**Hand-over after the visit to the bottling plant**

They need a driverless counterbalanced stacker: a fork truck that carries the pallet ahead of its wheels and finds its own way. Night staff are scarce, and their pallets have closed bottoms, so nothing but forks can go underneath. We would build 200 a year.

**Loads**
- 1,500 kg with its centre 500 mm from the fork face, lifted 3,000 mm.
- Pallets 1,200 × 1,000 mm. Those entered lengthwise weigh up to 1,100 kg. The fork entry is open from 22 to 120 mm above the floor.
- Forks must fit carriers to ISO 2328 class 2A, as on their other trucks.
- Floor to full height in 40 s, loaded.
- The load leans back at least 3° in travel.

**Site**
- Doors 1.4 m wide. Doors and mezzanine have 2.45 m clear height. Under the mezzanine the forks must reach 1.3 m without the truck growing taller.
- Turning within 1.9 m of the pivot point.
- A goods lift takes 5 t, truck and load together.
- At least 4.5 km/h on level concrete, and one 3 m ramp of 4 %.
- Dry hall, 5 to 35 °C, no floor wires or reflectors.
- 24 V chargers; five hours' mixed work between charges, battery charged in place.

**People**
- Staff walk in the same aisles: ISO 3691-4 for driverless trucks, ISO 6292 for braking.
- Anyone trained on a walk-behind truck must be able to take over by hand.

**Money and means**
Works cost should stay under €30,000 without navigation software. We are steel fabricators who build lifting gear. Our press brake stops at 10 mm plate. There is money for a few simple moulds and none for press tools.

## Design

## What 1,500 kg does to the truck

The load weighs 14.7 kN. The fork face lies 115 mm ahead of the load axle, so the tipping moment is 14.7 × 0.615 = 9.0 kN m. The truck weighs 2,780 kg. I estimate its centre of gravity at 795 mm behind the load axle, still to be confirmed by weighing. That gives 27.3 × 0.795 = 21.7 kN m against tipping, 2.4 times the load's moment.

A lengthwise pallet of 1,100 kg has its centre 600 mm out and asks less: 10.8 × 0.715 = 7.7 kN m.

## Main choices

| Question | Taken | Rejected, and why |
|---|---|---|
| Wheels | Two load wheels under the mast, one driven and steered wheel 1,432 mm behind | Two steered drives: a second motor, gearbox, brake and servo against the cost aim |
| Lift | Two-stage mast; a central cylinder raises the forks 1,500 mm, then two side rams raise the inner mast 1,500 mm | Side rams with chains alone: forks at 1.3 m push a 2.0 m mast up to 2.65 m, into the mezzanine |
| Lean | The whole mast tilts | Tilting the carriage: its cylinder and hoses would travel 3 m |
| Battery | Lead-acid, 280 kg | Lithium: dearer, and the weight saved must return as steel |
| Hand steering | The servo follows a torque sensor under the tiller | Direct tiller: a hand cannot drive back through 50 × 55/13 = 212:1 |

## Weight where the brake is

Only the rear wheel is braked, so the ballast goes far back. A slab of 820 × 435 × 200 mm (560 kg) stands ahead of the bulkhead. Two floor weights of about 210 kg hang under the deck, and four corner weights sit beside the drive unit. The rear wheel then carries 27.3 × 795/1,432 = 15.2 kN empty and (21.7 − 9.0)/1.432 = 8.9 kN loaded. Its tyre is rated 1,750 kg.

Each load wheel takes about 17 kN. At the 45 mm bearing seat of its stub axle, 38 mm from the tyre's middle, that is 17,000 × 38/8,946 = 72 MPa. No rating is named yet for its 200 × 84 mm tyre; the maker must confirm 1,730 kg, or a wider one is needed.

## Lifting in the right order

One 7.5 l/min pump feeds both stages from one circuit, and pressure decides which moves first.

- Central cylinder, 60 mm bore: chains double its travel, so it pushes twice the load and carriage, 2 × 16.5 kN / 2,827 mm² = 11.7 MPa.
- Two rams with 28 mm rods: 18.1 kN / 1,232 mm² = 14.7 MPa.

The forks therefore rise before the mast. The relief valve opens at 17 MPa. Speeds are 88 and 101 mm/s, so 3,000 mm takes 32 s.

The rams' rods are hollow. Oil for the central cylinder climbs through the right-hand one, so no hose runs up the mast. As a strut 1,670 mm long between strap and head, a 28/18 mm rod buckles at π²EI/L² = 18.6 kN; relief pressure puts 10.5 kN on it. That is 1.8 times, where cylinder makers ask about 3.5, so the rods must be thicker. Central bore, relief valve, pump and tank must then be resized to keep the lifting order and time, and the wider barrels must still clear the mast cheeks, now 4 mm away.

At full lift the inner mast's rollers stand 355 mm apart. The load alone puts 14.7 × 741/355/2 = 15.3 kN on each; the bearings are rated 70 kN static.

## Tilting from the foot

The mast hangs on two 35 mm pins at 600 mm height. A 63 mm cylinder under the deck holds its foot, 485 mm below them. Fully raised and leaning forward, load and carriage ask about 12 kN m: 25 kN, or 7.9 MPa on the full bore. The range is 1.5° forward and 3.5° back.

## Forks and carriage

The blade is 122 × 40 mm, and lowered it lies 30 to 70 mm above the floor. It is 1,000 mm long, the depth of a pallet entered crosswise; at 1,070 mm it would stick out 70 mm behind and could push or lift the next pallet. One fork sees 7,350 × 520/32,533 = 117 MPa in its shank. A threefold proof load gives 352 MPa, too close to the yield of S355, so forks and hooks are hardened 42CrMo4.

## Drive and steering

| Axis | Needed | Available |
|---|---|---|
| Drive, level | 42 kN × 2 % = 0.84 kN | 122 N m / 0.125 m = 0.98 kN continuous |
| Drive, 4 % ramp | 1.68 + 0.84 = 2.5 kN | 370 / 0.125 = 2.96 kN for a short time |
| Steering at standstill, empty | about 210 N m, estimated | 170 N m continuous, 300 peak |

A 1.5 kW motor at 3,000 rpm drives through 26.7:1, which gives 5.3 km/h on a 250 mm wheel. The gear case turns with the wheel on taper rollers 32013 and 32012. Their housing is welded to the drive plate and both column plates, and bored afterwards.

## Seeing and stopping

The navigation lidar stands behind the mast top and sees over the lowered mast. A safety scanner guards each end. The front one stands on the frame, so its plane stays level at 105 mm however the mast tilts. With the forks at 250 mm or higher, the pallet is clear of that plane. Stop buttons, scanners and tiller switches go to a safety relay, past the computer.

## Pieces and processes at 200 a year

| Family | Material | Process and what it asks |
|---|---|---|
| Chassis plates | S355 | Laser, tapped in jigs; flat outlines |
| Skirt, battery box, cheeks, dash | S235 | Laser and press brake; no plate over 10 mm |
| Ballast | S235 | Flame-cut slab; only threads machined |
| Mast rails | S355 | Sawn rolled channel, 110 × 44 mm |
| Forks, hooks | 42CrMo4 | Hot bending; milling; full-penetration welds |
| Gears | 16MnCr5 | Hobbed, case-hardened, bores ground |
| Gear case | Cast iron | Sand-cast with 1.5° draft, milled from three sides |
| Tiller head shells | PA6-GF30 | Moulded; both halves from one tool |
| Dome, wings, belly button | ABS | Moulded |
| Deck trays | ABS | Vacuum-formed |

Motors, pump unit, tilt cylinder, bearings, tyres, chains, battery, sensors and switchgear are bought.

## Cables and hoses

Hoses and mast leads run through a tunnel between the floor weights. A spring reel pays out the carriage's lead. Motor leads hang in a free loop behind the steering axis, long enough for a quarter turn each way. Tiller leads enter the dome on that axis and only twist.

## Assembly and service

Weld, bore and paint the frame; fit load wheels and ballast; pin in the tilt cylinder. Mount pump and controllers on the bulkhead. Raise the finished drive unit into its housing from below. Crane in the complete mast, pin it and hang the forks. Battery, electrics and covers follow. The lid opens without tools over the battery plug, and the traction motor unscrews from outside the gear case.

## Check against the brief

| Target | Verdict |
|---|---|
| 1,500 kg at 500 mm, lift 3,000 mm | Not met until the rams' rods are thicker; stability to be tested |
| 1,100 kg lengthwise | As above; smaller moment |
| Pallet entry, ISO 2328 class 2A | Met: 30 to 70 mm; 407 mm over the bars |
| 40 s lift | Met as drawn: 32 s; to be kept with thicker rods |
| 3° lean | Not met: 3.5° at the mast, but under full load the forks alone sag about 0.7°; the tilt cylinder needs more stroke |
| 1.4 m doors | Met: 1,034 mm, or 1,200 mm with a pallet carried crosswise |
| 2.45 m height, forks at 1.3 m | Met: 2,189 mm at worst tilt; 1,500 mm free lift |
| 1.9 m turning | Met: 1.72 m over the upright tiller |
| 5 t goods lift | Met: 4.28 t |
| 4.5 km/h | The drive gives 5.3 km/h; the loaded stops must still allow 4.5 |
| 4 % ramp | The drive suffices for a short climb, at reduced speed; a sharp crest rises 1,432 × 4 %/4 = 14.3 mm midway between the axles and the tip stops clear only 14 mm, so they must be set higher |
| Five hours | To be tested: 7.2 kWh, 80 % usable, allows 1.15 kW average |
| 24 V charging in place | Met as drawn; the bay's cover must leave the socket in reach |
| Navigation without floor aids, 5 to 35 °C | To be tested |
| ISO 6292 | To be tested: 20 × 26.7/0.125 = 4.27 kN, 10.2 % of laden weight against 10 % asked; the brake's maker must guarantee 20 N m as a minimum |
| ISO 3691-4, hand take-over | ISO 3691-4 not met until the machinery bay has its cover, the load stations are closed to walkers and the scanner fields are set from measured stops; then both to be tested |
| €30,000 | Not costed: parts and hours must be priced before release; served by one drive, lead-acid and flat plate |

Trade-offs I accept, save the sliding tyre, the muted scanner, the open machinery bay and the moulds, which are unsettled:
- Stopping forks-first with full load, the rear tyre can pass an estimated 4.4 kN at a friction of 0.6. On a slipperier floor it slides, so at hand-over we set scanner fields and top speed from loaded stops measured on the plant's slipperiest floor. If those miss ISO 6292 or forbid 4.5 km/h, the load wheels need brakes too.
- A 5 % ramp would leave almost nothing for starting.
- Steering at standstill uses the servo's peak torque.
- With the forks below 250 mm the front scanner is muted and speed is held to 0.3 m/s. A person ahead is then unseen, so the computer's map lets the truck drive itself forks-first like this only in load stations, never in the shared aisles. A station goes into the map only once it is closed to walkers. The plant has yet to say whether it can close them; if not, another safety sensor must watch the forks' path.
- The machinery bay is open at the rear. The cheeks have threads for a cover, which is still to be designed. Fingers can reach the steering chain, which runs on 240 mm behind the cheeks, so no truck may run until the cover closes over it down to the skirt, with the charging socket and hand lowering valve left in reach. Its shape must also leave room for the turning drive unit, the loop of its leads and the lowered tiller.
- Five moulds for 200 trucks are the weakest use of the tooling money; with the deck trays' forming tool, they have still to be priced against it.

The model that follows has neither the thicker rods, with the hydraulics resized for them, nor the bay's cover, nor the higher tip stops, nor the longer tilt stroke. We will release no truck until all four are made, the stopping distances are measured and the points left open above are settled.

design.py (build123d, millimetres) builds the pieces and their assembly, and ends with product, the parts list, where each made piece names the folder of its shop programs. Its other words: bodies: what moves as one, the first standing still; joins: how the copies of a body hold; joints: a tree, each at 0 in the pose drawn; stops: copies that meet at the end of a range; loops: pins that close a linkage; couples: gears, screws, belts and cables; followers: pushed along until they touch; rolls: how it runs on the floor; springs: their two ends; cables: drawn only; order: each copy with the way it comes from, and how far; show: about six seconds of the product at work; along: threaded on before the wire is fixed; carries: the load of its use; yearly: how many are made in a year; spec: the ratings, loads, sizes and flows of such a product; drives: what moves each axis; tools: tool points with their payload. Part 1 of 7:

FILE: design.py
"""Autonomous counterbalanced stacker: 1500 kg at 500, lift 3000.

Sizes are given in the truck's own frame: x runs rearward from the load axle, y to the right-hand side, z up.
"""

from functools import cache
from math import acos, asin, atan2, cos, degrees, hypot, pi, radians, sin, tan

from build123d import *


# ---------------------------------------------------------------- standards
PITCH = {3: 0.5, 4: 0.7, 5: 0.8, 6: 1, 8: 1.25, 10: 1.5, 12: 1.75, 16: 2}  # ISO 261, coarse
CLEAR = {3: 3.4, 4: 4.5, 5: 5.5, 6: 6.6, 8: 9, 10: 11, 12: 13.5, 16: 17.5, 20: 22}  # ISO 273, medium
CAP_HEAD = {3: 5.5, 4: 7, 5: 8.5, 6: 10, 8: 13, 10: 16, 12: 18, 16: 24}  # ISO 4762
HEX_HEAD = {8: (13, 5.3), 10: (16, 6.4), 12: (18, 7.5), 16: (24, 10)}  # ISO 4017: flats, height
BUTTON_HEAD = {4: (7.6, 2.2), 5: (9.5, 2.75), 6: (10.5, 3.3), 8: (14, 4.4)}  # ISO 7380
SUNK_HEAD = 2.24  # ISO 10642, times the thread
NUT = {6: (10, 5.2), 8: (13, 6.8), 16: (24, 14.8), 20: (30, 10)}  # ISO 4032; M20 is the thin ISO 4035
THIN_NUT = {8: (13, 4), 16: (24, 8), 18: (24, 4)}  # ISO 4035; M18 x 1 is a sensor's
NYLON_COLLAR = {6: (9.4, 1.8), 8: (12.2, 2.4)}  # ISO 7040
WHEEL_BEARING = (45, 85, 19)  # 6209: bore, outside, width
LAY_BEARING = (25, 52, 15)  # 6205
AXLE_BEARING = (40, 68, 19)  # 32008
LOWER_BEARING = (65, 100, 23)  # 32013
UPPER_BEARING = (60, 95, 23)  # 32012
SHEAVE_BEARING = (30, 62, 23.8)  # 3206
KEY_PLAY, TUBE_PLAY = 0.06, 0.35  # a D10 keyway; a guide or spigot in drawn tube
TIGHT, SEAT_TIGHT, BAND_TIGHT = 0.015, 0.04, 0.1  # interference on a journal or a ball bearing, on a taper roller cup and under a tyre's band
PIN_TIGHT, CAP_TIGHT, BUSH_TIGHT = 0.03, 0.085, 0.002  # on a dowel, on a hub cap, and on a bush as a share of its diameter
BAND_T, SEAL_SQUEEZE = 4, 0.12
CORD, CORD_GAP, GASKET_T, GASKET_GAP = 2.5, 2, 1, 0.8  # O-rings and gaskets, free and squeezed
CONE_SEAT = (14.3, 12, 7.5)  # ISO 8434-1, 12S: mouth of the 24 degree cone, bore, depth
ROLLER, ROLLER_SHIM = (40, 79.4, 27), (20, 28, 1)  # mast roller, and the DIN 988 shim that sets its side roller's play
SIDE_ROLLER, SIDE_HOLDER, SIDE_PLAY = (10, 24, 12), (30, 24), 0.2  # it sits in the stub's end and runs on the rail's web
SEAL_LEAD, BORE_LEAD = (4, 1), 0.8  # the cone over which a lip seal goes on, long and high; the chamfer of a seat
SLIP = 0.02  # round a ball bearing's standing ring, and beside a dowel in its slot
EDGE_BREAK = 0.25  # on the cut edges of the large plates, rails, bars and forks
AXLE_SEAL, LOWER_SEAL, UPPER_SEAL = (50, 68, 8), (80, 100, 10), (80, 95, 8)  # DIN 3760
AXLE_KEY, LAY_KEY, MOTOR_KEY, TILLER_KEY = (10, 8, 25, 5), (8, 7, 18, 4), (5, 5, 16, 3), (14, 9, 32, 5.5)  # DIN 6885: width, height, length, depth in the shaft

# ---------------------------------------------------------------- frame
HALF_WIDTH, BODY_HALF = 517, 465
FLOOR_GAP, DECK_Z, DECK_T = 45, 205, 10
DECK_TOP = DECK_Z + DECK_T
NOSE_X, DECK_X = -105, 193
LEG_Y, LEG_T = 405, 25
BEAM_T, BEAM_R, ARCH_R = 10, 15, 106
RIB_XS, RIB_T = (125, 700), 25
CROSS_X, CROSS_T = 260, 25
TUNNEL_Y, TUNNEL_T = 50, 15
BULKHEAD_X, BULKHEAD_T = 1130, 20
BAY_X = BULKHEAD_X + BULKHEAD_T
BOX_X, BOX_TOP, BOX_T, BOX_R = 570, 856, 5, 15
POCKET_AT, POCKET, POCKET_WALL, POCKET_DEEP, POCKET_BACK_T = (726, 744), (150, 80), 5, 25, 3
SIDE_STOP_X, SIDE_RESET_X = 745, 695
BOX_DRAIN, BOX_HOLE, LEDGE_SCREW_XS = (846, 232), (1118, 760), range(280, 1061, 260)
VENT, VENT_YS, VENT_ZS = (240, 10), (-270, 0, 270), [z + 18 * k for z in (270, 742) for k in range(5)]  # EN 62485-3: 357 cm2 in below and out above
REAR_X, SKIRT_T, SKIRT_R, SKIRT_CORNER = 1640, 10, 40, 170
SKIRT_LOW, SKIRT_TOP = 310, 340
OPENING_HALF, OPENING_TOP = 200, 235
CHEEK_Y, CHEEK_T, CHEEK_R, CHEEK_ANGLE, CHEEK_END, CHEEK_TOP = 405, 5, 6, 70, 1305, 878
SHOULDER_T = 5
SHOULDER_ANGLE = degrees(atan2(SKIRT_TOP - SKIRT_LOW, BODY_HALF - SKIRT_T - CHEEK_Y))
SHELF_Z, SHELF_T = 290, 10
COVER_HOLES = [(1293, 554), (1293, 636)]
TYPE_PLATE_AT, TYPE_PLATE = (1245, 702), (80, 45, 1)
TAB_T, TAB_Y, SCANNER_PLATE_T = 10, 182, 5
SCANNER_PLATE_ZS = (66, 136, 206)
SCANNER_X, SCANNER_Z, SCANNER_BRACKET_T = 1674, 120, 3
SCANNER_BRACKET_HOLES = [(-22, 76), (22, 76)]
SCANNER_FEET = [(0, -22), (0, 22)]
SCANNER_LEADS, SCANNER_PLUG_XS = [(-130, 140), (-150, 140)], (-9, 9)  # data, switched outputs
# The front scanner stands on the frame, so that its plane stays level, 105 above the floor, however the mast tilts.
FRONT_SCANNER_X, SCANNER_SHELF_T, SCANNER_SHELF_HALF = 15, 8, (34, 90)  # midway between the forks, behind the lower bar's gate
FOOT_Y, FOOT_GAP = 478, 14

# counterweights and battery
# The weights lie far back, so that the one braked wheel keeps 9 kN with the rated load on the forks.
SLAB_X, SLAB_Y, SLAB_T = (510, 1118), (78, 395), 150
SLAB_SCREWS = [(542, 272), (542, 352), (895, 140), (895, 333)]
PIN_BAY = (600, 238)  # the floor weights' inner front corner is cut back to here: the tilt cylinder's anchor pin is drawn into it from below
CORNER_T, CORNER_LEDGE = 122, 12  # two weights hang under each shelf, and stand out from its edge for the weld
CORNER_ZS = (SHELF_Z - CORNER_T, SHELF_Z - 2 * CORNER_T)
WEIGHT_T, WEIGHT_HALF, WEIGHT_TOP = 200, 410, 650
WEIGHT_SCREWS = [(y, z) for y in (-360, 360) for z in (420, 600)]
BATTERY_X, BATTERY, BATTERY_FOOT_T = 725, (280, 650, 570), 8
BATTERY_FEET = [(x, y) for x in (-100, 100) for y in (-345, 345)]
BATTERY_EYE_Y, CONNECTOR_AT, CONNECTOR_FEET = 312, (1072, -100), [(0, -42), (0, 42)]  # the connector lies on the rear weight, in reach with the lid open
CONNECTOR, PLUG_L, POLE_PITCH, MAIN_LEAD_D = (84, 70, 37), 78, 35, 13  # 50 mm2 leads
DECK_WAY, DECK_SLOT, FRONT_WAY, GROMMET_D, LINER_T = (895, 0), (50, 80), (-390, 235), 12, 2  # cable ways

# covers
COVER_T, LID_SEAM = 4, 984
COVER_TOP = BOX_TOP + COVER_T
LID_TAB = (40, 40, 8)
LID_EDGE, LID_SWING = 140, 105  # the lid opens by hand over the battery plug; right of this seam a fixed panel carries the monitor
LID_SCREWS = [(x, 438) for x in (630, 940)]
LID_LEDGE, LEDGE_SCREW = (955, 1025, 100, 180, 8), (972, 158)  # under the dash's edge, it bears both
LID_HINGE_YS, LID_HINGE_W, KNUCKLE, LEAF_T, LEAF_L = (-405, 80), 60, (14, 30), 4, (24, 48)
LID_AXIS = (BOX_X - 2 * LEAF_T, BOX_TOP - 2 * LEAF_T)
HINGE_FEET, LEAF_FEET = [(y, -17) for y in (-22, 22)], [(36, y) for y in (-20, 20)]  # about that axis, (y, z) on the box and (x, y) under the lid
KNOB_AT, KNOB = (950, -340), (50, 45)
DASH_BEND_X, DASH_ANGLE, DASH_R, DASH_LONG = 1192, 14, 10, 188
DASH_SCREWS = [(BULKHEAD_X + BULKHEAD_T / 2, y) for y in (-400, 400)]
TRAY_X, TRAY_Y, TRAY, TRAY_T, TRAY_CROWN = 1086, 192, (190, 284, 28), 2.3, 2
TRAY_WELLS = (-68, 62)
CONSOLE, CONSOLE_WALL, CONSOLE_R, CONSOLE_ANGLE = (124, 260, 48), 3, 12, 30
CONSOLE_S = 8  # from the dash's bend
GAUGE_Y, KEY_Y = -75, -5
DASH_STOP_AT, MODE_SWITCH_AT = (152, 98), (146, 180)
RADIO_X, RADIO_FEET = 1062, [(-62, 0), (62, 0)]
RADIO_WAY, MONITOR_WAY, DASH_WAY_D = (1040, 0), (1010, 375), 20
MONITOR_AT, KEYBOARD_AT = (865, 320), (1005, 215)

# load wheels
WHEEL_D, WHEEL_W, WHEEL_HUB_D = 200, 84, 160
AXLE_Z, AXLE_SPIGOT = WHEEL_D / 2, 50
WHEEL_Y = HALF_WIDTH - WHEEL_W
WHEEL_SEATS = (WHEEL_Y + 4, WHEEL_Y + 50)
WHEEL_WASHER, HUB_CAP_T = (54, 8), 4

# ---------------------------------------------------------------- mast, upright and lowered
TILT, LIFT = 1, 760
TILT_RANGE = (-1.5, 3.5)
FREE_LIFT = MAST_LIFT = 1500
TRAVEL_LIFT = 250  # the forks are carried so high
PIVOT_X, PIVOT_Z, PIVOT_D = 75, 600, 35
MAST_CHEEK_T, MAST_CHEEK_X, MAST_CHEEK_TOP = 20, 28, 665
CHEEK_TIE_T, CHEEK_TIE_TOP = 20, 300
PIVOT_FLANGE, PIVOT_PCD = (70, 8), 54
BOSS_D, BOSS_SEAT, BUSH_D, BUSH_FLANGE = 58, 4, 42, 1.5  # the bosses stand in seats in the rails and are bored in line after welding
BUSH_PLAY, GREASE_WAY, GREASE_Z = 0.1, 5, -40  # pressing in closes the bush by 0.06
TILT_SENSOR_X, TILT_SENSOR_NOSE, TILT_SENSOR_FEET = 95, 47, [(18, 0), (32, 0)]
TILT_FLAG_Z, TILT_FLAG_T = (675, 697), 4  # what the tilt sensor looks at
RAIL_DEEP, RAIL_WIDE, RAIL_WALL, RAIL_GAP = 110, 44, 15, 4
OUTER_X, OUTER_Y, OUTER_Z = 92, 356, (60, 1995)
INNER_X, INNER_Y, INNER_Z = 88, OUTER_Y - RAIL_WIDE - RAIL_GAP, (60, 2000)
OUTER_BACK, INNER_BACK, INNER_GAP = OUTER_X + RAIL_DEEP / 2, INNER_X + RAIL_DEEP / 2, INNER_Y - RAIL_WIDE
BOSS_L = LEG_Y - OUTER_Y - BUSH_FLANGE - 0.5
TIE_T, FOOT_TIE_T = 20, 40  # the tilt cylinder pushes on the middle of the foot tie
FOOT_TIE_Z, MIDDLE_TIE_Z, MIDDLE_TIE_HALF = (60, 165), (890, 1006), 345
STAGE_SWITCH_Z, STAGE_SWITCH_FEET, STAGE_SWITCH_NOSE = 955, [(-46, 0), (46, 0)], 18
LIDAR_SHELF_Z, LIDAR_SHELF_T = 1940, 12
LIDAR_X, LIDAR, LIDAR_WINDOW = 210, (120, 120), (32, 94)
PEDESTAL, PEDESTAL_PITCH, PEDESTAL_KNOB_ZS, LIDAR_PLATE_T, LIDAR_PCD = (70, 104), 44, (76, 28), 8, 96
LAMP_AT, LAMP_Z, LAMP_BRACKET_T, LAMP_FEET = (188, 386), 1768, 6, [(-14, 0), (14, 0)]
DUCT_D, DUCT_WALL, DUCT_Y, DUCT_Z = 22, 1.5, 332, (1050, 1860)
LIDAR_PLUG, LIDAR_PLUG_AT = (20, 84), (OUTER_BACK + 24, DUCT_Y, 780)  # the lidar's lead parts under the duct
LOWER_TIE_Z, ANCHOR_TIE_Z, ANCHOR_TIE_T, TOP_TIE_Z = (95, 205), 930, 40, (1935, 1975)
TIE_GUSSET, TIE_NECK = (110, 70), 52  # under each end of the anchor tie, and the length of its neck
CAP_T = 15
# The inner mast runs on a roller at its own foot and one at the outer mast's head: 1855 apart when down, 355 at full lift.
# Rated load then puts 16.3 kN on each, 750 MPa on its track.
TRACK, TRACK_Z = (15, 30), 250
TRACK_BEVEL = 6.5  # from both sides, for a full-penetration weld; at full lift the roller stays 205 from the strip's end
TRACK_X = OUTER_BACK - RAIL_WALL - 1 - TRACK[0]
FOOT_ROLLER_Z, HEAD_ROLLER_Z, CARRIAGE_ROLLER_ZS = 100, 1955, (110, 460)
HEAD_ROLLER_X = TRACK_X - RAIL_DEEP / 2 + RAIL_WALL
RAIL_NOTCH = 170  # in the outer rail's front flange, where the foot roller goes in under the head roller
STUB_SPIGOT, STUB_COLLAR, STUB_CORE = (30, RAIL_WALL), (46, 4.5), 18
STUB_END = STUB_COLLAR[1] + ROLLER[2] - 0.5
HOLDER_Z, SIDE_ROLLER_Z = STUB_END - SIDE_HOLDER[1], RAIL_GAP + RAIL_WIDE - RAIL_WALL - SIDE_PLAY - SIDE_ROLLER[1] / 2
HEIGHT_ENCODER_AT, ENCODER_PLATE_T, ENCODER_FEET = (75, -199), 8, [(-48, 0), (38, 0)]
WIRE_Y, WIRE_EYE_Z = HEIGHT_ENCODER_AT[1] - 25, 290
REEL_AT, REEL, REEL_FEET = (60, 202), (116, 56), [(-30, 0), (30, 0)]  # it pays out the carriage's lead
REEL_OUTLET = (HEIGHT_ENCODER_AT[0] - REEL_AT[0], 16, REEL[0] + 14)

# tilt cylinder
TILT_PIN_D, PIN_FLOAT, TILT_LUG_AT, TILT_LUG_Y, TILT_LUG_T = 25, 0.8, (220, 115), 16, 15
TILT_ANCHOR = (560, 113)
TILT_BORE, TILT_ROD_D, TILT_BARREL_D, TILT_BARREL_L = 63, 32, 73, 245
TILT_PORTS = [(50, -15), (225, 15)]
TILT_PORT_H = 50

# side rams
RAM_X, RAM_Y, RAM_D, RAM_BORE, RAM_ROD_D, RAM_ROD_BORE = 126, 380, 42, 34, 28, 18
RAM_FOOT_Z, RAM_FOOT_T, RAM_STRAP_Z, RAM_STRAP_T = 300, 20, 1820, 10
RAM_BASE_H, SPIGOT_H, RAM_PISTON_H, RAM_GLAND, RAM_PLUG_H = 25, 8, 32, (30, 35), 15
RAM_THREAD, STUD_D, STUD_OUT, OIL_WAY = (36, 2), 20, 22, 8
RAM_BARREL_Z = RAM_FOOT_Z + RAM_FOOT_T + RAM_BASE_H
RAM_ROD_Z = RAM_BARREL_Z + SPIGOT_H + RAM_PISTON_H
RAM_TOP = RAM_ROD_Z + MAST_LIFT + RAM_GLAND[0]
RAM_SEAL, RAM_WIPER, SEAL_Z = (28, 34, 5), (28, 36, 5), 12
GLAND_NECK, PLUG_NECK, RING_SEAT, RING_Z = 33, 17, 5, -2.4  # an O-ring lies in each thread's relief and seals in a plain mouth this deep
RAM_CROSS_Z, BURST_VALVE_H = 31, 30

# central cylinder and chains; rated load takes 11.8 MPa here and 14.7 in the rams, so the forks rise before the mast
LIFT_X, LIFT_D, LIFT_BORE, LIFT_ROD_D = 72, 70, 60, 45
LIFT_FOOT_T, GUSSET_Y, GUSSET_T = 20, 30, 15
LIFT_BASE_H, LIFT_PISTON_H, LIFT_GLAND, LIFT_THREAD = 50, 50, (32, 30, 35), (64, 2)
LIFT_BARREL_Z = LOWER_TIE_Z[1] + LIFT_BASE_H
LIFT_ROD_Z = LIFT_BARREL_Z + SPIGOT_H + LIFT_PISTON_H
LIFT_TOP = LIFT_ROD_Z + FREE_LIFT / 2 + LIFT_GLAND[0] + LIFT_GLAND[1]
LIFT_SEAL, LIFT_WIPER, PISTON_SEAL, GUIDE_BAND = (45, 55, 8), (45, 55, 6), (50, 60, 8), (57, 60, 15)
PISTON_PLAY, PISTON_SEAL_Z, GUIDE_BAND_Z = 0.3, -40, -26
BREATHER_Z = LIFT_TOP - LIFT_GLAND[0] - LIFT_GLAND[1] - 4  # vents the rod side
ROD_SEAT, PISTON_RING = 4, 21
LIFT_PORT_Z, PORT_SPOT, FEED_AT, FEED_CLIP_AT, FEED_CLIP_T = 30, (23, 2), (108, 227), (133, 180), 10
FEED_CLIP_ZS, PORT_VALVE_H = (ANCHOR_TIE_Z + ANCHOR_TIE_T, TOP_TIE_Z[1]), 26
LIFT_PORT_Y, LIFT_WAY_Y = LIFT_D / 2 - PORT_SPOT[1], 15
CROSSHEAD_Z, CROSSHEAD_D, CROSSHEAD_HALF, CROSSHEAD_NECK = 1200, 70, 87, 38
CROSSHEAD_SEAT, CROSSHEAD_SPOT = 22, (22, 2)
CHAIN_Y, CHAIN_W, CHAIN_H = 111, 20, 12  # leaf chain BL444
SHEAVE_D, SHEAVE_FLANGE, SHEAVE_W, SHEAVE_WASHER = 72, 96, 29, (38, 6)
GUARD_T, GUARD_GAP, GUARD_SCREWS = 4, 3, [(0, -27), (0, 27)]  # a slack chain cannot pass between guard and flanges
CHAIN_R = (SHEAVE_D + CHAIN_H) / 2
ANCHOR_TAKE_UP, ANCHOR_HEAD, ANCHOR_STUD = 25, 34, 115  # a chain's two anchors take up 4 % of its length
ANCHOR_NECK = THIN_NUT[16][1] + ANCHOR_TAKE_UP
SPLIT_PIN, SPLIT_PIN_Z = (4, 25), ANCHOR_NECK - ANCHOR_STUD + 6  # ISO 1234

# carriage, ISO 2328 class 2A, and forks
FORK_L, FORK_W, FORK_T, FORK_Y, FORK_Z, FORK_TIP, FORK_SLOPE = 1000, 122, 40, 259, 30, 10, 3  # no longer than a pallet is deep
FORK_NOSE, HEEL_R, TAPER_R = (110, 32), 27, 500
FORK_TAPER = (FORK_T - FORK_TIP) / tan(radians(FORK_SLOPE))
BAR_X, BAR_T, BAR_H, BAR_HALF = -75, 40, 100, 380
BAR_SPAN, BAR_RISE, LIP_W, LIP_H = 407, 76, 16, 13
BAR_BOTTOM = FORK_Z + BAR_RISE
BAR_TOP = BAR_BOTTOM + BAR_SPAN
HOOK_T, HOOK_W, HOOK_PLAY = 24, 100, 0.6
HOOK_BEVEL, LATCH_Y = 10, 28  # for a full-penetration weld; the latch stands behind it, in the hook's leg
NOTCH_YS, NOTCH_W, NOTCH_DEEP = [s * (FORK_Y + k * 50) for s in (-1, 1) for k in (-3, -2, -1, 0, 1)], 11, LIP_H + 9
GATE = (130, 30)  # the lower bar's cut-out, through which a fork is hung
END_PLATE_T, END_PLATE_BACK, END_PLATE_Z = 15, 15, (96, 532)
END_PLATE_SCREWS = [(-10, 500), (-55, 387)]  # for a load backrest
ROLLER_PLATE_T, ROLLER_PLATE_Y = 20, INNER_GAP - RAIL_GAP
CARRIAGE_STOP_Z = 180
CARRIAGE_STOPS = [(s * (ROLLER_PLATE_Y - 14), CARRIAGE_STOP_Z - CAP_HEAD[12] / 2) for s in (-1, 1)]
CHAIN_LUG_Z, CHAIN_LUG_T, CHAIN_LUG_W = 175, 25, 60
CAMERA, CAMERA_FEET = (34, 84, 36), [(0, -52), (0, 52)]  # on the lower bar, it sees the fork tips and the pallet's pockets at every height
HEEL_SENSOR, HEEL_SENSOR_AT, HEEL_SENSOR_SUNK = (18, 56), (345, 132), 2  # one outside each fork looks through the lower bar at the pallet's deck
HEEL_INNER_Y = 165  # a second seat, into which it is screwed when the fork stands in its outermost notch

# ---------------------------------------------------------------- drive unit, about the steering axis
STEER_X = 1432
DRIVE_D, DRIVE_W, DRIVE_HUB_D, DRIVE_WEB, DRIVE_PCD = 250, 80, 200, 14, 76
FINAL_MODULE, FINAL_TEETH, FINAL_SHIFT = 2.5, (13, 67), 0.4
FIRST_MODULE, FIRST_TEETH = 2, (17, 88)
BACKLASH = 0.12
DRIVE_Z = DRIVE_D / 2
LAY_Z = DRIVE_Z + FINAL_MODULE * sum(FINAL_TEETH) / 2
MOTOR_Z = LAY_Z + FIRST_MODULE * sum(FIRST_TEETH) / 2
CASE_BACK, CASE_FLOOR, CASE_FACE, CASE_BOSS = 45, 66, 129, -9
CASE_HALF, CASE_BOTTOM, CASE_KNEE, CASE_TOP, CASE_TOP_HALF, CASE_WALL, CASE_ROOF = 107, 21, 265, 405, 75, 13, 30
CASE_DRAFT, CASE_BOSS_D, CASE_COVER_T = 1.5, 100, 20
CASE_SCREWS = [(0, 27.5), (0, 390)] + [(s * x, z) for s in (-1, 1) for x, z in ((73, 55), (100.5, 125), (100.5, 235), (84, 335))]
CASE_JOINT, CASE_DOWELS, DOWEL_D = CASE_FACE - GASKET_GAP, [(-100.5, 180), (100.5, 180)], 6
OIL_PLUGS = [(0, 42), (0, 165), (-45, 320)]  # drain, level, filler
FIXTURE_HOLES = [(-78, 245), (78, 245)]  # the case is screwed down through these for milling, then they are plugged
AXLE_SEATS = (2, CASE_FLOOR - AXLE_BEARING[2])
AXLE_FLANGE, GEAR_SEAT_D, AXLE_WASHER = (100, 14), 36, (48, 7)
LAY_CAP = (28, 4)  # it shuts the hole through which an anvil backs the layshaft while its second bearing is pressed on
AXLE_SHIM, LAY_FLOAT = (22, 32, 0.5), 0.3  # the shim is picked to leave the taper rollers 0.05 of end float
FINAL_Y, FIRST_Y, FINAL_HUB_D, LAY_HUB_D, LAY_HUB_END = (68, 98), (107, 125), 50, 44, 127
AXLE_KEY_Y, LAY_KEY_Y = FINAL_Y[1] - 1 - AXLE_KEY[2] / 2, (FIRST_Y[0] + LAY_HUB_END) / 2
AXLE_KEYSEAT = (*AXLE_KEY[:2], AXLE_KEY[2] + AXLE_KEY[0], AXLE_KEY[3])  # for a square-ended key, open at the shaft's end
MOTOR_FACE, MOTOR_D, MOTOR_L, MOTOR_PILOT, MOTOR_SHAFT = CASE_BACK + 2, 140, 170, 70, 14
MOTOR_FEET, MOTOR_FLANGE_T, MOTOR_BOSS = [(z, x) for z in (-46, 46) for x in (-66, 66)], 10, (24, 10)  # it is screwed on from outside, metal on metal, into blind holes
MOTOR_SEAT_Z, PILOT_L, PILOT_GROOVE = MOTOR_Z - MOTOR_D / 2 - 4, 12, (5, 8.4)  # the case is faced from this height up; an O-ring seals the pilot
BRAKE, BRAKE_PCD, MOTOR_ENCODER, ENCODER_PCD = (110, 35), 92, (58, 16), 46
MOTOR_SCREWS = [(x, MOTOR_Z + z) for z, x in MOTOR_FEET]
MOTOR_STUDS = [(20, 104, z) for z in (-77, -55, -33)]  # on the back of its terminal box
YOKE_T, YOKE_R, YOKE_SPIGOT = 25, 70, 60
YOKE_SCREWS = [(x, y) for x in (-48, 48) for y in (62, 110)]
YOKE_DOWELS, YOKE_DOWEL = [(-48, 86), (48, 86)], (10, 30)
DOWEL_SLOT = 12  # the first dowel locates the yoke; the second stands in a slot this long, and only clocks it
YOKE_TOP = CASE_TOP + YOKE_T

# steering
CHAIN_PITCH, CHAIN_ROLLER, STEER_TEETH = 12.7, 8.5, (13, 55)  # ISO 606 08B
SPACER_T, SPROCKET_T, SPROCKET_PCD, SPINDLE_D = 8, 6, 108, 80
SPROCKET_Z = YOKE_TOP + SPACER_T
STEER_MOTOR_X, STEER_MOTOR_D, STEER_MOTOR_L, STEER_PCD, STEER_PILOT, STEER_SHAFT = STEER_X - 226, 76, 200, 100, 42, 16
MOTOR_PLATE_Z, MOTOR_PLATE_T, CHAIN_TAKE_UP, PINION_SCREW_Z = 416, 12, 4, 14
STEER_STOP_R, STEER_STOP_ANGLE = 86, 102  # screw heads that meet 3 degrees beyond the controller's range
DRIVE_PLATE_Z, DRIVE_PLATE_T, DRIVE_PLATE_R = 470, 20, 105
DRIVE_PLATE_TOP = DRIVE_PLATE_Z + DRIVE_PLATE_T
HOUSING_D, HOUSING_FLANGE, HOUSING_TOP = 135, (200, 16), 590
HOUSING_Z = DRIVE_PLATE_Z - HOUSING_FLANGE[1]
LOWER_SEAT, UPPER_SEAT, LOCKNUT = 466, 539, (60, 80, 17)
COLUMN_Y, COLUMN_T, COLUMN_X, COLUMN_ARM_Z = 40, 20, 1305, 585
COLUMN_END = STEER_X - HOUSING_D / 2 * cos(asin(2 * COLUMN_Y / HOUSING_D))  # the column plates meet the housing, and the groove at each is welded full
COLUMN_WAY_X, COLUMN_WAY_ZS, COLUMN_WAY_D = 1245, (600, 660, 780), 36  # cable ways
STEER_SENSOR_X, HORN_Z, HORN_OUT = STEER_X - 110, 721, 140
STEER_SENSOR_GAP = 1  # over the sprocket's teeth
NIPPLE_ANGLE, NIPPLE_Z = 55, 570
CLEAT_AT, CLEAT_POST = (80, -47), 90  # it holds the drive unit's leads behind the steering axis, above the chain
LOOP_BELLY = (192, -175, 477)  # the slack for the steering's quarter turn lies to the left, inside the skirt's outline
MOTOR_LEADS = [(10, -11, 24), (10, 0, 24), (10, 11, 24), (8, -6, 14), (6, 5, 14)]  # diameter and place in the cleat: phases, brake, encoder

# tiller
HUB_Z, HUB_TOP, HUB_BORE, HUB_SCREW_Z = 580, 626, 50, 601
TORQUE_H, TORQUE_PCD, TORQUE_PILOT, PILOT_H, TILLER_PLATE_T = 22, 64, 20, 3, 10  # the hand's torque passes through a sensor, and the servo follows it
HUB_SCREW_ANGLE, PLATE_SCREW_ANGLE, TORQUE_SEAT = 30, 60, 13
TILLER_PLATE_Z = HUB_TOP + TORQUE_H
HINGE_X, HINGE_Z, HINGE_D, TILLER_RANGE = 58, 712, 16, 65
LUG_Y, LUG_T, LUG_R, HORN_X, HORN_TOP = 6, 10, 46, -8, 770
HINGE_BUSH = (20, 3.7)
STOP_R, STOP_ANGLE, STOP_D, BUFFER_D, SLOT_PLAY = 30, 150, 12, 18, 0.3
TILLER_SWITCHES, CAM_OVER = [(51, 140), (37, 215)], 9  # radius and angle about the hinge; each has a cam of its own, which stands out so far beyond it
DRIVING = (10, 55)  # by hand it drives only between these angles of the tiller
STRUT_TOP, STRUT_PIN_D = 250, 8
STRUT_R, STRUT_ANGLE, STRUT_TUBE, STRUT_SPARE = 45, -30, 192, 5  # the gas spring keeps spare stroke at both stops
ARM, ARM_WALL, ARM_X, ARM_FOOT, ARM_KNEE, ARM_BEND, ARM_R = 40, 3, 45, 50, 298, 27, 130
ARM_CHEEK_T, ARM_WAY, ARM_WAY_D = 6, 70, 25
HEAD_LEAD_R, HEAD_LEAD_WRAP = 20, 112  # the head's lead goes round under the hinge pin, and slackens as the tiller comes down
SHELL_WALL, CAP_WALL, RIB_W, DRAFT = 3, 2.5, 2, 1  # mouldings
ROOT_R, SHUT_OFF, RUN_OUT = SHELL_WALL / 2, 3, 40  # inside corners; the lean of an opening's flanks, and how far the parting follows them outward
HEAD_START, HEAD_SOCKET, HEAD_BOLT, HEAD_RIB, ARM_PLAY = 45, 80, 45, 72, 0.2
HEAD_ROWS = [(0, 58, 58), (60, 70, 72), (150, 78, 84), (225, 82, 92), (260, 78, 88)]  # height, depth, width
THROTTLE_Z, HEAD_TOP = HEAD_ROWS[-2][0], HEAD_ROWS[-1][0]
GRIP_D, GRIP_Y, GRIP_SCREW_Z = 27, 132, 150
GRIP_PATH = [(12, 22), (96, 78), (GRIP_Y, 135), (GRIP_Y, 184), (20, 184)]
THROTTLE, THROTTLE_SCREW_Y, THROTTLE_SHAFT = (40, 56, 36), 16, 10
WING_Y, WING_W, WING, WING_END, WING_SEAT, SHAFT_FLATS = 48, 50, (80, 30), (64, 27), 26, 8
BUTTON_ZS, BUTTON_D = (104, 128, 152), 16  # on the left lower, lift and horn, on the right tilt forward, tilt back and horn
BELLY_CAP, BELLY_GAP, BELLY_TRAVEL, BELLY_SWITCH_D, PLUNGER_D, PLUNGER_SEAT = (80, 86, 26), 6, 4, 14, 8, 8
BELLY_HINGE, BELLY_SWING, BELLY_PIN_D, BELLY_LUG_T = (-55, 12), 4.1, 5, 4  # the button swings on a pin in front of the head
BRACKET_T, BRACKET_SPACER, BRACKET_HALF, BRACKET_TOP = 3, 20, 27, 3
BRACKET_X = -THROTTLE[0] / 2 - SHELL_WALL - BRACKET_SPACER
BELLY_SPRING_Y, BELLY_SPRING, PEG_D = 18, (12, 1, BELLY_GAP + BELLY_CAP[2] - CAP_WALL), 8  # outside, wire, fitted length
DOME_Z, DOME_R, DOME_TOP, DOME_NECK = 648, 75, 795, 43
DOME_LAND = 2  # the flat underside of the neck
DOME_SCREWS, DOME_WAY_D = [(-10, 698), (-10, 745)], 18  # the leads enter at the top, on the steering axis, and only twist

# ---------------------------------------------------------------- electrics and pump; places on the panel are (y, z)
PANEL_OFF, PANEL_T, PANEL_Y, PANEL_Z = 50, 8, (-392, -118), (345, 795)  # it is the controllers' heat plate
PANEL_FACE = BAY_X + PANEL_OFF + PANEL_T
PANEL_POSTS = [(y, z) for y in (-378, -132) for z in (470, 782)]
CONTACTORS_AT, CONTACTOR, CONTACTOR_FEET = [(-250, 735), (-168, 735)], (60, 60, 70), [(0, -38), (0, 38)]
FUSE_AT, FUSE_FEET = (-335, 735), [(0, -50), (0, 50)]
DIN_Y, DIN_Z, DIN_FEET = -340, (492, 674), (502, 664)
RELAY_Z, RELAY_W, BREAKER_ZS, KEY_RELAY_Z = 540, 90, (595, 613, 631), 652
BOARD_AT, BOARD, BOARD_POST = (-205, 632), (130, 90, 1.6), 10
BOARD_HOLES = [(x, y) for x in (-60, 60) for y in (-40, 40)]
SOCKETS = {"supply": (-44, 36), "enable": (-26, 36), "computer": (-41, -23), "valves": (-6, 36), "pump": (12, 36), "horn": (26, 36), "lamp": (40, 36),
           "drives": (-41, -36), "tilt": (-28, -36), "stage": (-13, -36), "mode": (1, -36), "steering": (16, -36), "tiller": (38, -36), "buttons": (48, -14)}
DRIVER_AT, DRIVER_FEET = (-212, 535), [(-62, 0), (62, 0)]
CONTROLLER_AT, CONTROLLER_FEET = (-220, 410), [(x, y) for x in (-68, 68) for y in (-48, 48)]
CHARGE_AT, CHARGE_FEET = (-350, 395), [(-14, -22), (14, -22)]
SIGNAL_WAY, TUNNEL_WAY, WAY_R = (-380, -140, 800, 832), (-46, 46, 150, 202), 12  # windows in the bulkhead
LEAD_WAYS, LEAD_WAY_D = [(CONNECTOR_AT[1] + y * POLE_PITCH / 2, WEIGHT_TOP + 20) for y in (1, -1)], 19  # for the battery's leads
RAM_HOSES, TILT_HOSES = [(12, y, 184) for y in (-36, 36)], [(10, y, 162) for _, y in TILT_PORTS]  # diameter and place in the tunnel
PUMP_AT, PUMP_Z, PUMP_BLOCK_H, PUMP_FEET = (1222, 200), 500, 70, [(-74, 35), (135, 35)]
PUMP_PORTS = [(x, y) for y in (84, 110) for x in (-27, 3)]
COMPUTER_AT, COMPUTER_FEET = (1040, 130), [(x, y) for x in (-55, 55) for y in (-122, 122)]
CONVERTER_AT, CONVERTER_FEET = (1040, -270), [(0, -88), (0, 88)]

# ---------------------------------------------------------------- places
X, Y, Z = Vector(1, 0, 0), Vector(0, 1, 0), Vector(0, 0, 1)
SIDES = (-1, 1)  # left, right
CUT = Mode.SUBTRACT
UP, DOWN = (Align.CENTER, Align.CENTER, Align.MIN), (Align.CENTER, Align.CENTER, Align.MAX)


def at(x=0, y=0, z=0, axis=Z, across=None):
    """A place whose own z runs along axis and whose own x along across."""
    return Location(Plane((x, y, z), across or (Y if abs(axis.X) > 0.9 else X), axis))


def side_plates(y, t):
    """Two upright plates drawn in (x, z), their inner faces at -y and y."""
    return [at(y=-y, axis=-Y), at(y=y + t, axis=-Y)]


def flat_plates(z, t):
    """Two lying plates drawn on the right-hand side; the left one is turned over."""
    return [at(z=z + t, axis=-Z), at(z=z)]


def circle_of(pcd, count, start=0):
    return [(pcd / 2 * cos(a), pcd / 2 * sin(a)) for a in (radians(start + 360 * k / count) for k in range(count))]


def square_of(pitch):
    return [(x * pitch / 2, y * pitch / 2) for x in SIDES for y in SIDES]


def cross_of(pcd, angle):
    """Four places on a circle, at that angle to either side of x."""
    return [polar(pcd / 2, a) for a in (angle, 180 - angle, 180 + angle, -angle)]


def on(z, spots, origin=(0, 0), axis=Z):
    """Places at height z for a pattern of (x, y)."""
    return [at(origin[0] + x, origin[1] + y, z, axis) for x, y in spots]


def polar(r, angle, origin=(0, 0)):
    return origin[0] + r * cos(radians(angle)), origin[1] + r * sin(radians(angle))


def point(place, x=0, y=0, z=0):
    return [round(v, 3) for v in (place * Pos(x, y, z)).position]


def way(place, direction):
    return [round(v, 5) + 0.0 for v in (place * Pos(direction)).position - place.position]


def aimed(start, end):
    """A place at start whose z points to end, both (x, z) in the middle plane."""
    return at(start[0], 0, start[1], Vector(end[0] - start[0], 0, end[1] - start[1]).normalized(), Y)


HERE = Location()
MAST = Pos(PIVOT_X, 0, PIVOT_Z) * Rot(0, TILT, 0) * Pos(-PIVOT_X, 0, -PIVOT_Z)
CARRIAGE, CROSSHEAD = MAST * Pos(0, 0, LIFT), MAST * Pos(0, 0, LIFT / 2)
RAMS = [MAST * Pos(RAM_X, s * RAM_Y, 0) for s in SIDES]
CYLINDER, PISTON = MAST * Pos(LIFT_X, 0, 0), CROSSHEAD * Pos(LIFT_X, 0, 0)
SHEAVES = [PISTON * at(0, s * CHAIN_Y, CROSSHEAD_Z, s * Y) for s in SIDES]
GUARDS = [PISTON * at(0, s * CROSSHEAD_HALF, CROSSHEAD_Z, s * Y, Z) for s in SIDES]
STUBS = [MAST * at(OUTER_X, s * INNER_Y, FOOT_ROLLER_Z, s * Y) for s in SIDES]
STUBS += [MAST * at(HEAD_ROLLER_X, s * (OUTER_Y - RAIL_WALL), HEAD_ROLLER_Z, -s * Y) for s in SIDES]
STUBS += [CARRIAGE * at(INNER_X, s * ROLLER_PLATE_Y, z, s * Y) for s in SIDES for z in CARRIAGE_ROLLER_ZS]
LIFT_PORT = CYLINDER * at(0, LIFT_PORT_Y, LOWER_TIE_Z[1] + LIFT_PORT_Z, Y)
ANCHORS = [(MAST * Pos(LIFT_X + CHAIN_R, s * CHAIN_Y, ANCHOR_TIE_Z + ANCHOR_TIE_T), ANCHOR_TIE_T) for s in SIDES]
ANCHORS += [(CARRIAGE * Pos(LIFT_X - CHAIN_R, s * CHAIN_Y, CHAIN_LUG_Z + CHAIN_LUG_T), CHAIN_LUG_T) for s in SIDES]
PIVOTS = [at(PIVOT_X, s * (LEG_Y + MAST_CHEEK_T), PIVOT_Z, s * Y, Z) for s in SIDES]
TILT_EYE = point(MAST, TILT_LUG_AT[0], 0, TILT_LUG_AT[1])[::2]
TILT_LONG, TILT_CYLINDER = hypot(TILT_EYE[0] - TILT_ANCHOR[0], TILT_EYE[1] - TILT_ANCHOR[1]), aimed(TILT_ANCHOR, TILT_EYE)
TILT_IN, TILT_OUT = ((a - TILT) * radians(PIVOT_Z - TILT_LUG_AT[1] + 7) for a in TILT_RANGE)
LIDAR_FOOT = MAST * Pos(LIDAR_X, 0, LIDAR_SHELF_Z + LIDAR_SHELF_T + PEDESTAL[1] + LIDAR_PLATE_T)
LAMP = MAST * Pos(*LAMP_AT, LAMP_Z + LAMP_BRACKET_T)
HEIGHT_ENCODER = MAST * Pos(*HEIGHT_ENCODER_AT, FOOT_TIE_Z[0] + ENCODER_PLATE_T)
REEL_PLACE = MAST * Pos(*REEL_AT, FOOT_TIE_Z[0] + ENCODER_PLATE_T)
CAMERA_PLACE = CARRIAGE * Pos(BAR_X + BAR_T / 2, 0, BAR_BOTTOM + BAR_H)
HEEL_SENSORS = [CARRIAGE * at(BAR_X + HEEL_SENSOR_SUNK, s * HEEL_SENSOR_AT[0], HEEL_SENSOR_AT[1], X) for s in SIDES]
LIDAR_PLUG_PLACE = MAST * Pos(LIDAR_PLUG_AT)
LID_HINGES = [at(LID_AXIS[0], y, LID_AXIS[1]) for y in LID_HINGE_YS]
STAGE_SWITCH = MAST * at(OUTER_BACK + TIE_T, 0, STAGE_SWITCH_Z, X)
TILT_SENSOR = at(TILT_SENSOR_X, -LEG_Y - MAST_CHEEK_T / 2, MAST_CHEEK_TOP)
WHEELS = [at(0, 0, AXLE_Z, s * Y) for s in SIDES]  # own z is the distance from the middle plane
STEER = Pos(STEER_X, 0, 0)
CASE = STEER * at(axis=Y, across=-X)  # own y is the height, own z is y
AXLE, LAYSHAFT, MOTOR = (STEER * at(z=z, axis=Y, across=Z) for z in (DRIVE_Z, LAY_Z, MOTOR_Z))
MOTOR_TAIL = MOTOR * at(z=MOTOR_FACE - MOTOR_L, axis=-Z)
STEER_MOTOR = at(STEER_MOTOR_X, 0, MOTOR_PLATE_Z)
CLEAT = STEER * at(*CLEAT_AT, DRIVE_PLATE_TOP + CLEAT_POST)
HOUSING_NIPPLE = at(*polar(HOUSING_D / 2, NIPPLE_ANGLE), NIPPLE_Z, Vector(polar(1, NIPPLE_ANGLE)), Z)
HINGE = STEER * Pos(HINGE_X, 0, HINGE_Z)
HEAD = HINGE * Pos(ARM_X, 0, ARM_KNEE) * Rot(0, ARM_BEND, 0) * Pos(0, 0, HEAD_START)
HUB_SCREWS, PLATE_SCREWS = cross_of(TORQUE_PCD, HUB_SCREW_ANGLE), cross_of(TORQUE_PCD, PLATE_SCREW_ANGLE)
HEAD_FLARE = (HEAD_ROWS[2][2] - HEAD_ROWS[1][2]) / 2 / (HEAD_ROWS[2][0] - HEAD_ROWS[1][0])
BUTTON_SEATS = [at(s * (HEAD_ROWS[1][2] / 2 + (z - HEAD_ROWS[1][0]) * HEAD_FLARE + 0.5), z, 0, Vector(s, -HEAD_FLARE).normalized(), Z) for s in SIDES for z in BUTTON_ZS]  # in a shell
STOP_AT, STRUT_AT, TILLER_SWITCH_ATS = polar(STOP_R, STOP_ANGLE), polar(STRUT_R, STRUT_ANGLE), [polar(*switch) for switch in TILLER_SWITCHES]
SWITCH_SEATS = [HINGE * at(x, s * LUG_Y, z, -s * Y) for s, (x, z) in zip(SIDES, TILLER_SWITCH_ATS)]  # on the inner face of each lug
STEER_STOPS = [polar(STEER_STOP_R, s * STEER_STOP_ANGLE) for s in SIDES]
STRUT, STRUT_LONG = HINGE * aimed((ARM_X, STRUT_TOP), STRUT_AT), hypot(ARM_X - STRUT_AT[0], STRUT_TOP - STRUT_AT[1])
STRUT_STROKE = STRUT_R * (sin(radians(STRUT_ANGLE + TILLER_RANGE)) - sin(radians(STRUT_ANGLE))) + 0.2
SLOPE = Pos(DASH_BEND_X, 0, BOX_TOP + COVER_T / 2) * Rot(0, DASH_ANGLE, 0) * Pos(0, 0, COVER_T / 2)  # the top of the dash's slope
CONSOLE_PLACE = SLOPE * Pos(CONSOLE_S, 0, 0)
CONSOLE_FACE = Pos(CONSOLE[0], 0, 0) * Rot(0, CONSOLE_ANGLE, 0) * Pos(-55, 0, 0)
GAUGE, KEY_SWITCH = (CONSOLE_PLACE * CONSOLE_FACE * Pos(0, y, 0) for y in (GAUGE_Y, KEY_Y))
POCKET_FLOOR = BODY_HALF - BOX_T - POCKET_DEEP
STOP_BUTTONS = [at(SIDE_STOP_X, s * POCKET_FLOOR, POCKET_AT[1], s * Y) for s in SIDES] + [SLOPE * Pos(*DASH_STOP_AT, 0)]
RESET_BUTTONS = [at(SIDE_RESET_X, s * POCKET_FLOOR, POCKET_AT[1], s * Y) for s in SIDES]
TRAYS = [at(TRAY_X, s * TRAY_Y, COVER_TOP, Z, -s * X) for s in SIDES]
RADIO = at(RADIO_X, 0, COVER_TOP)
SCANNER, FRONT_SCANNER = at(SCANNER_X, 0, SCANNER_Z), at(FRONT_SCANNER_X, 0, FLOOR_GAP)
PANEL = at(PANEL_FACE, axis=X)  # own x is y, own y is z
FUSE, BOARD_PLACE, DRIVER, CONTROLLER, CHARGE = (PANEL * Pos(*p, 0) for p in (FUSE_AT, BOARD_AT, DRIVER_AT, CONTROLLER_AT, CHARGE_AT))
CONTACTORS = [PANEL * Pos(*p, 0) for p in CONTACTORS_AT]
RELAY, KEY_RELAY, *BREAKERS = (PANEL * Pos(DIN_Y, z, 0) for z in (RELAY_Z, KEY_RELAY_Z, *BREAKER_ZS))
PUMP, BATTERY_PLACE = at(*PUMP_AT, PUMP_Z), at(BATTERY_X, 0, DECK_TOP)
COMPUTER, CONVERTER, BATTERY_SOCKET = (at(*p, WEIGHT_TOP) for p in (COMPUTER_AT, CONVERTER_AT, CONNECTOR_AT))


# ---------------------------------------------------------------- features
def span(x0, x1, y0, y1, r=0, mode=Mode.ADD):
    """A rectangle between two corners, in the open sketch."""
    with Locations(((x0 + x1) / 2, (y0 + y1) / 2)):
        size = abs(x1 - x0), abs(y1 - y0)
        RectangleRounded(*size, r, mode=mode) if r else Rectangle(*size, mode=mode)


def outline(*corners, mode=Mode.ADD):
    """A polygon in the open sketch; a corner (x, y, r) is rounded."""
    face = Face(Wire.make_polygon([c[:2] for c in corners]))
    for x, y, r in (c for c in corners if len(c) == 3):
        face = face.fillet_2d(r, [face.vertices().sort_by_distance((x, y, 0))[0]])
    add(face, mode=mode)


def symmetric(*half, axis="x"):
    """The corners of an outline from its half on one side of that axis."""
    return [*half, *((c[0], -c[1], *c[2:]) if axis == "x" else (-c[0], *c[1:]) for c in reversed(half))]


def discs(d, *spots, mode=CUT):
    with Locations(*spots):
        Circle(d / 2, mode=mode)


def steps(*rows, mode=Mode.ADD):
    """The half section of a turned piece: (diameter, from, to) for each step."""
    for d, z0, z1 in rows:
        span(0, d / 2, z0, z1, mode=mode)


def lead_in(size, *corners):
    """Chamfers the corners (diameter, z) of the open half section."""
    chamfer([vertices().sort_by_distance((d / 2, z, 0))[0] for d, z in corners], size)


def seal_lead(size, d, z, inward, bore=False):
    """Cuts a long lead-in at the corner (d, z) of the open half section; inward is the way along z into the piece."""
    long, high = size
    outline((d / 2, z), (d / 2 + (high if bore else -high), z), (d / 2, z + inward * long), mode=CUT)

def block(x0, x1, y0, y1, z0, z1, r=0, mode=Mode.ADD):
    """A box between two corners, its upright edges rounded by r."""
    box = Solid.make_box(x1 - x0, y1 - y0, z1 - z0, Plane((x0, y0, z0)))
    add(box.fillet(r, box.edges().filter_by(Axis.Z)) if r else box, mode=mode)


def posts(d, height, *places, mode=Mode.ADD):
    with Locations(*places):
        Cylinder(d / 2, height, align=UP, mode=mode)


def bores(d, depth, *places, tip=False):
    """Holes into the faces at these places; with tip they end in the drill's point."""
    point_h = d / 2 / tan(radians(59)) if tip else 0
    half = Face(Wire.make_polygon([(0, 0, 0), (d / 2, 0, 0), (d / 2, 0, -depth), (0, 0, -depth - point_h)]))
    with Locations(*places):
        add(Solid.revolve(half, 360, Axis.Z), mode=CUT)


def seat_bore(d, depth, place):
    """A bore for a bearing, a seal or a pilot, with its lead-in."""
    bores(d, depth, place)
    with Locations(place):
        Cone(d / 2, d / 2 + BORE_LEAD, BORE_LEAD, align=DOWN, mode=CUT)


def tapped(size, depth, *places, pitch=None):
    """Blind tapped holes: the core runs three pitches further."""
    pitch = pitch or PITCH[size]
    bores(size, depth, *places)
    bores(round(size - pitch + 0.001, 1), depth + 3 * pitch, *places, tip=True)


def sunk(size, depth, *places):
    with Locations(*places):
        CounterSinkHole(CLEAR[size] / 2, SUNK_HEAD * size / 2, depth, 90)


def cone_seat(end, inward):
    """Cuts a hose's ISO 8434-1 seat into the open half section."""
    mouth, bore, deep = CONE_SEAT
    cone = (mouth - bore) / 2 / tan(radians(12))
    outline(*[(d / 2, end + inward * z) for d, z in ((0, 0), (mouth, 0), (bore, cone), (bore, deep), (0, deep))], mode=CUT)


def keyseat(key, d, z, side=1):
    """A DIN 6885 seat centred at z in a shaft of diameter d along Z, on its +x or -x side."""
    with BuildSketch(Plane((side * (d / 2 - key[3]), 0, z), Z, side * X)) as seat:
        SlotOverall(key[2], key[0])
    extrude(seat.sketch, key[1], mode=CUT)


def keyway_to(key, d):
    return d / 2 + key[1] - key[3] + 0.3


def break_edges(size, *axes):
    """Chamfers the square outer edges of the open part, all but those of round holes; with axes, only those on its outermost faces along them. With size 0 it stays as cut."""
    part, normals = solids()[0], {}
    for face in part.faces():
        for edge in (e for e in face.edges() if not e.is_closed):
            normals.setdefault(edge, []).append(face.normal_at(edge @ 0.5))
    if axes:
        normals = {e: normals[e] for axis in axes for end in (0, -1) for e in part.edges().group_by(axis)[end] if e in normals}
    if size:
        chamfer([e for e, n in normals.items() if n[0].dot(n[-1]) < 0.5 and not part.is_inside(e @ 0.5 + (n[0] - n[-1]) * size)], size)


def folded(plane, t, r, *middle):
    """The section of a sheet bent along its middle line, with inside radius r."""
    with BuildSketch(plane) as section:
        with BuildLine():
            FilletPolyline(*middle, radius=r + t / 2)
        trace(line_width=t)
    return section.sketch


def gear(module, teeth, shift=0):
    """An involute wheel of 20 degrees, with a tooth on +x."""
    pitch, alpha = module * teeth / 2, radians(20)
    base, tip, root = pitch * cos(alpha), pitch + module * (1 + shift), pitch - module * (1.25 - shift)
    thick = (module * (pi / 2 + 2 * shift * tan(alpha)) - BACKLASH) / (2 * pitch) + tan(alpha) - alpha
    half = lambda r: degrees(thick - tan(acos(min(base / r, 1))) + acos(min(base / r, 1)))
    low = max(base, root)
    flank = [low + (tip - low) * f for f in (0, 0.15, 0.4, 0.7, 1)]
    rim = []
    for a in (360 * k / teeth for k in range(teeth)):
        for s in SIDES:
            rim.append(Edge.make_spline([Vector(polar(r, a + s * half(r))) for r in flank]))
            if root < low:
                rim.append(Edge.make_line(polar(root, a + s * half(low)), polar(low, a + s * half(low))))
        rim.append(Edge.make_three_point_arc(*(polar(tip, a + s * half(tip)) for s in (-1, 0, 1))))
        rim.append(Edge.make_three_point_arc(*(polar(root, a + b) for b in (half(low), 180 / teeth, 360 / teeth - half(low)))))
    return Face(Wire.combine(rim)[0])


def pitch_radius(teeth):
    return CHAIN_PITCH / 2 / sin(pi / teeth)


def sprocket(teeth):
    """An 08B sprocket with a roller seat on +x."""
    r, seat = pitch_radius(teeth), CHAIN_ROLLER / 2 + 0.1
    mouth = polar(seat, 115, (r, 0))
    flare = polar(9, 25, mouth)
    with BuildSketch() as wheel:
        Circle(r + 3)
        with PolarLocations(0, teeth):
            with Locations((r, 0)):
                Circle(seat, mode=CUT)
            outline(*symmetric(mouth, flare), mode=CUT)
    return wheel.sketch


# ---------------------------------------------------------------- frame
@cache
def make_deck(edge=EDGE_BREAK):
    with BuildPart() as deck:
        with BuildSketch():
            outline(*symmetric((DECK_X, LEG_Y), (NOSE_X, LEG_Y, 15), (NOSE_X, HALF_WIDTH, 20),
                               (BULKHEAD_X - HALF_WIDTH + BODY_HALF, HALF_WIDTH, BEAM_R + BEAM_T), (BULKHEAD_X, BODY_HALF)))
            discs(CLEAR[16], *[(x, s * y) for x, y in SLAB_SCREWS for s in SIDES])
            discs(8, *[(BATTERY_X + x, y) for x, y in BATTERY_FEET], *[(x, s * FOOT_Y) for x in LEDGE_SCREW_XS for s in SIDES])
            with Locations(DECK_WAY):
                SlotOverall(*DECK_SLOT[::-1], 90, mode=CUT)
        extrude(amount=DECK_T)
        break_edges(edge)
    return deck.part


@cache
def make_leg_plate(edge=EDGE_BREAK):
    nose = AXLE_Z - FLOOR_GAP
    with BuildPart() as plate:
        with BuildSketch():
            outline((-nose, FLOOR_GAP, nose), (BULKHEAD_X, FLOOR_GAP), (BULKHEAD_X, DECK_Z), (-nose, DECK_Z))
            discs(AXLE_SPIGOT, (0, AXLE_Z))
        extrude(amount=LEG_T)
        break_edges(edge)
    return plate.part


@cache
def make_cross_member(edge=EDGE_BREAK):
    with BuildPart() as member:
        with BuildSketch():
            outline(*symmetric((LEG_Y, FLOOR_GAP), (LEG_Y, DECK_Z), (TUNNEL_Y, DECK_Z), (TUNNEL_Y, FLOOR_GAP + 25, 15), axis="y"))
        extrude(amount=CROSS_T)
        break_edges(edge)
    return member.part


@cache
def make_tunnel_plate(edge=EDGE_BREAK):
    with BuildPart() as plate:
        with BuildSketch():
            span(CROSS_X + CROSS_T, BULKHEAD_X, FLOOR_GAP, DECK_Z)
            discs(TILT_PIN_D, TILT_ANCHOR)
        extrude(amount=TUNNEL_T)
        break_edges(edge)
    return plate.part


@cache
def make_bulkhead(edge=EDGE_BREAK):
    inside = BODY_HALF - BOX_T
    with BuildPart() as bulkhead:
        with BuildSketch():
            outline(*symmetric((BODY_HALF, FLOOR_GAP), (BODY_HALF, DECK_TOP), (inside, DECK_TOP), (inside, BOX_TOP), axis="y"))
            span(*SIGNAL_WAY, WAY_R, CUT)
            span(*TUNNEL_WAY, WAY_R, CUT)
            discs(LEAD_WAY_D, *LEAD_WAYS)
            discs(CLEAR[16], *WEIGHT_SCREWS)
            discs(8, *PANEL_POSTS, (0, HORN_Z))
            discs(10, *[(PUMP_AT[1] + y, PUMP_Z + z) for y, z in PUMP_FEET])
        extrude(amount=BULKHEAD_T)
        break_edges(edge)
        tapped(8, 16, *[at(y, BOX_TOP, x - BULKHEAD_X, Y) for x, y in DASH_SCREWS])
    return bulkhead.part
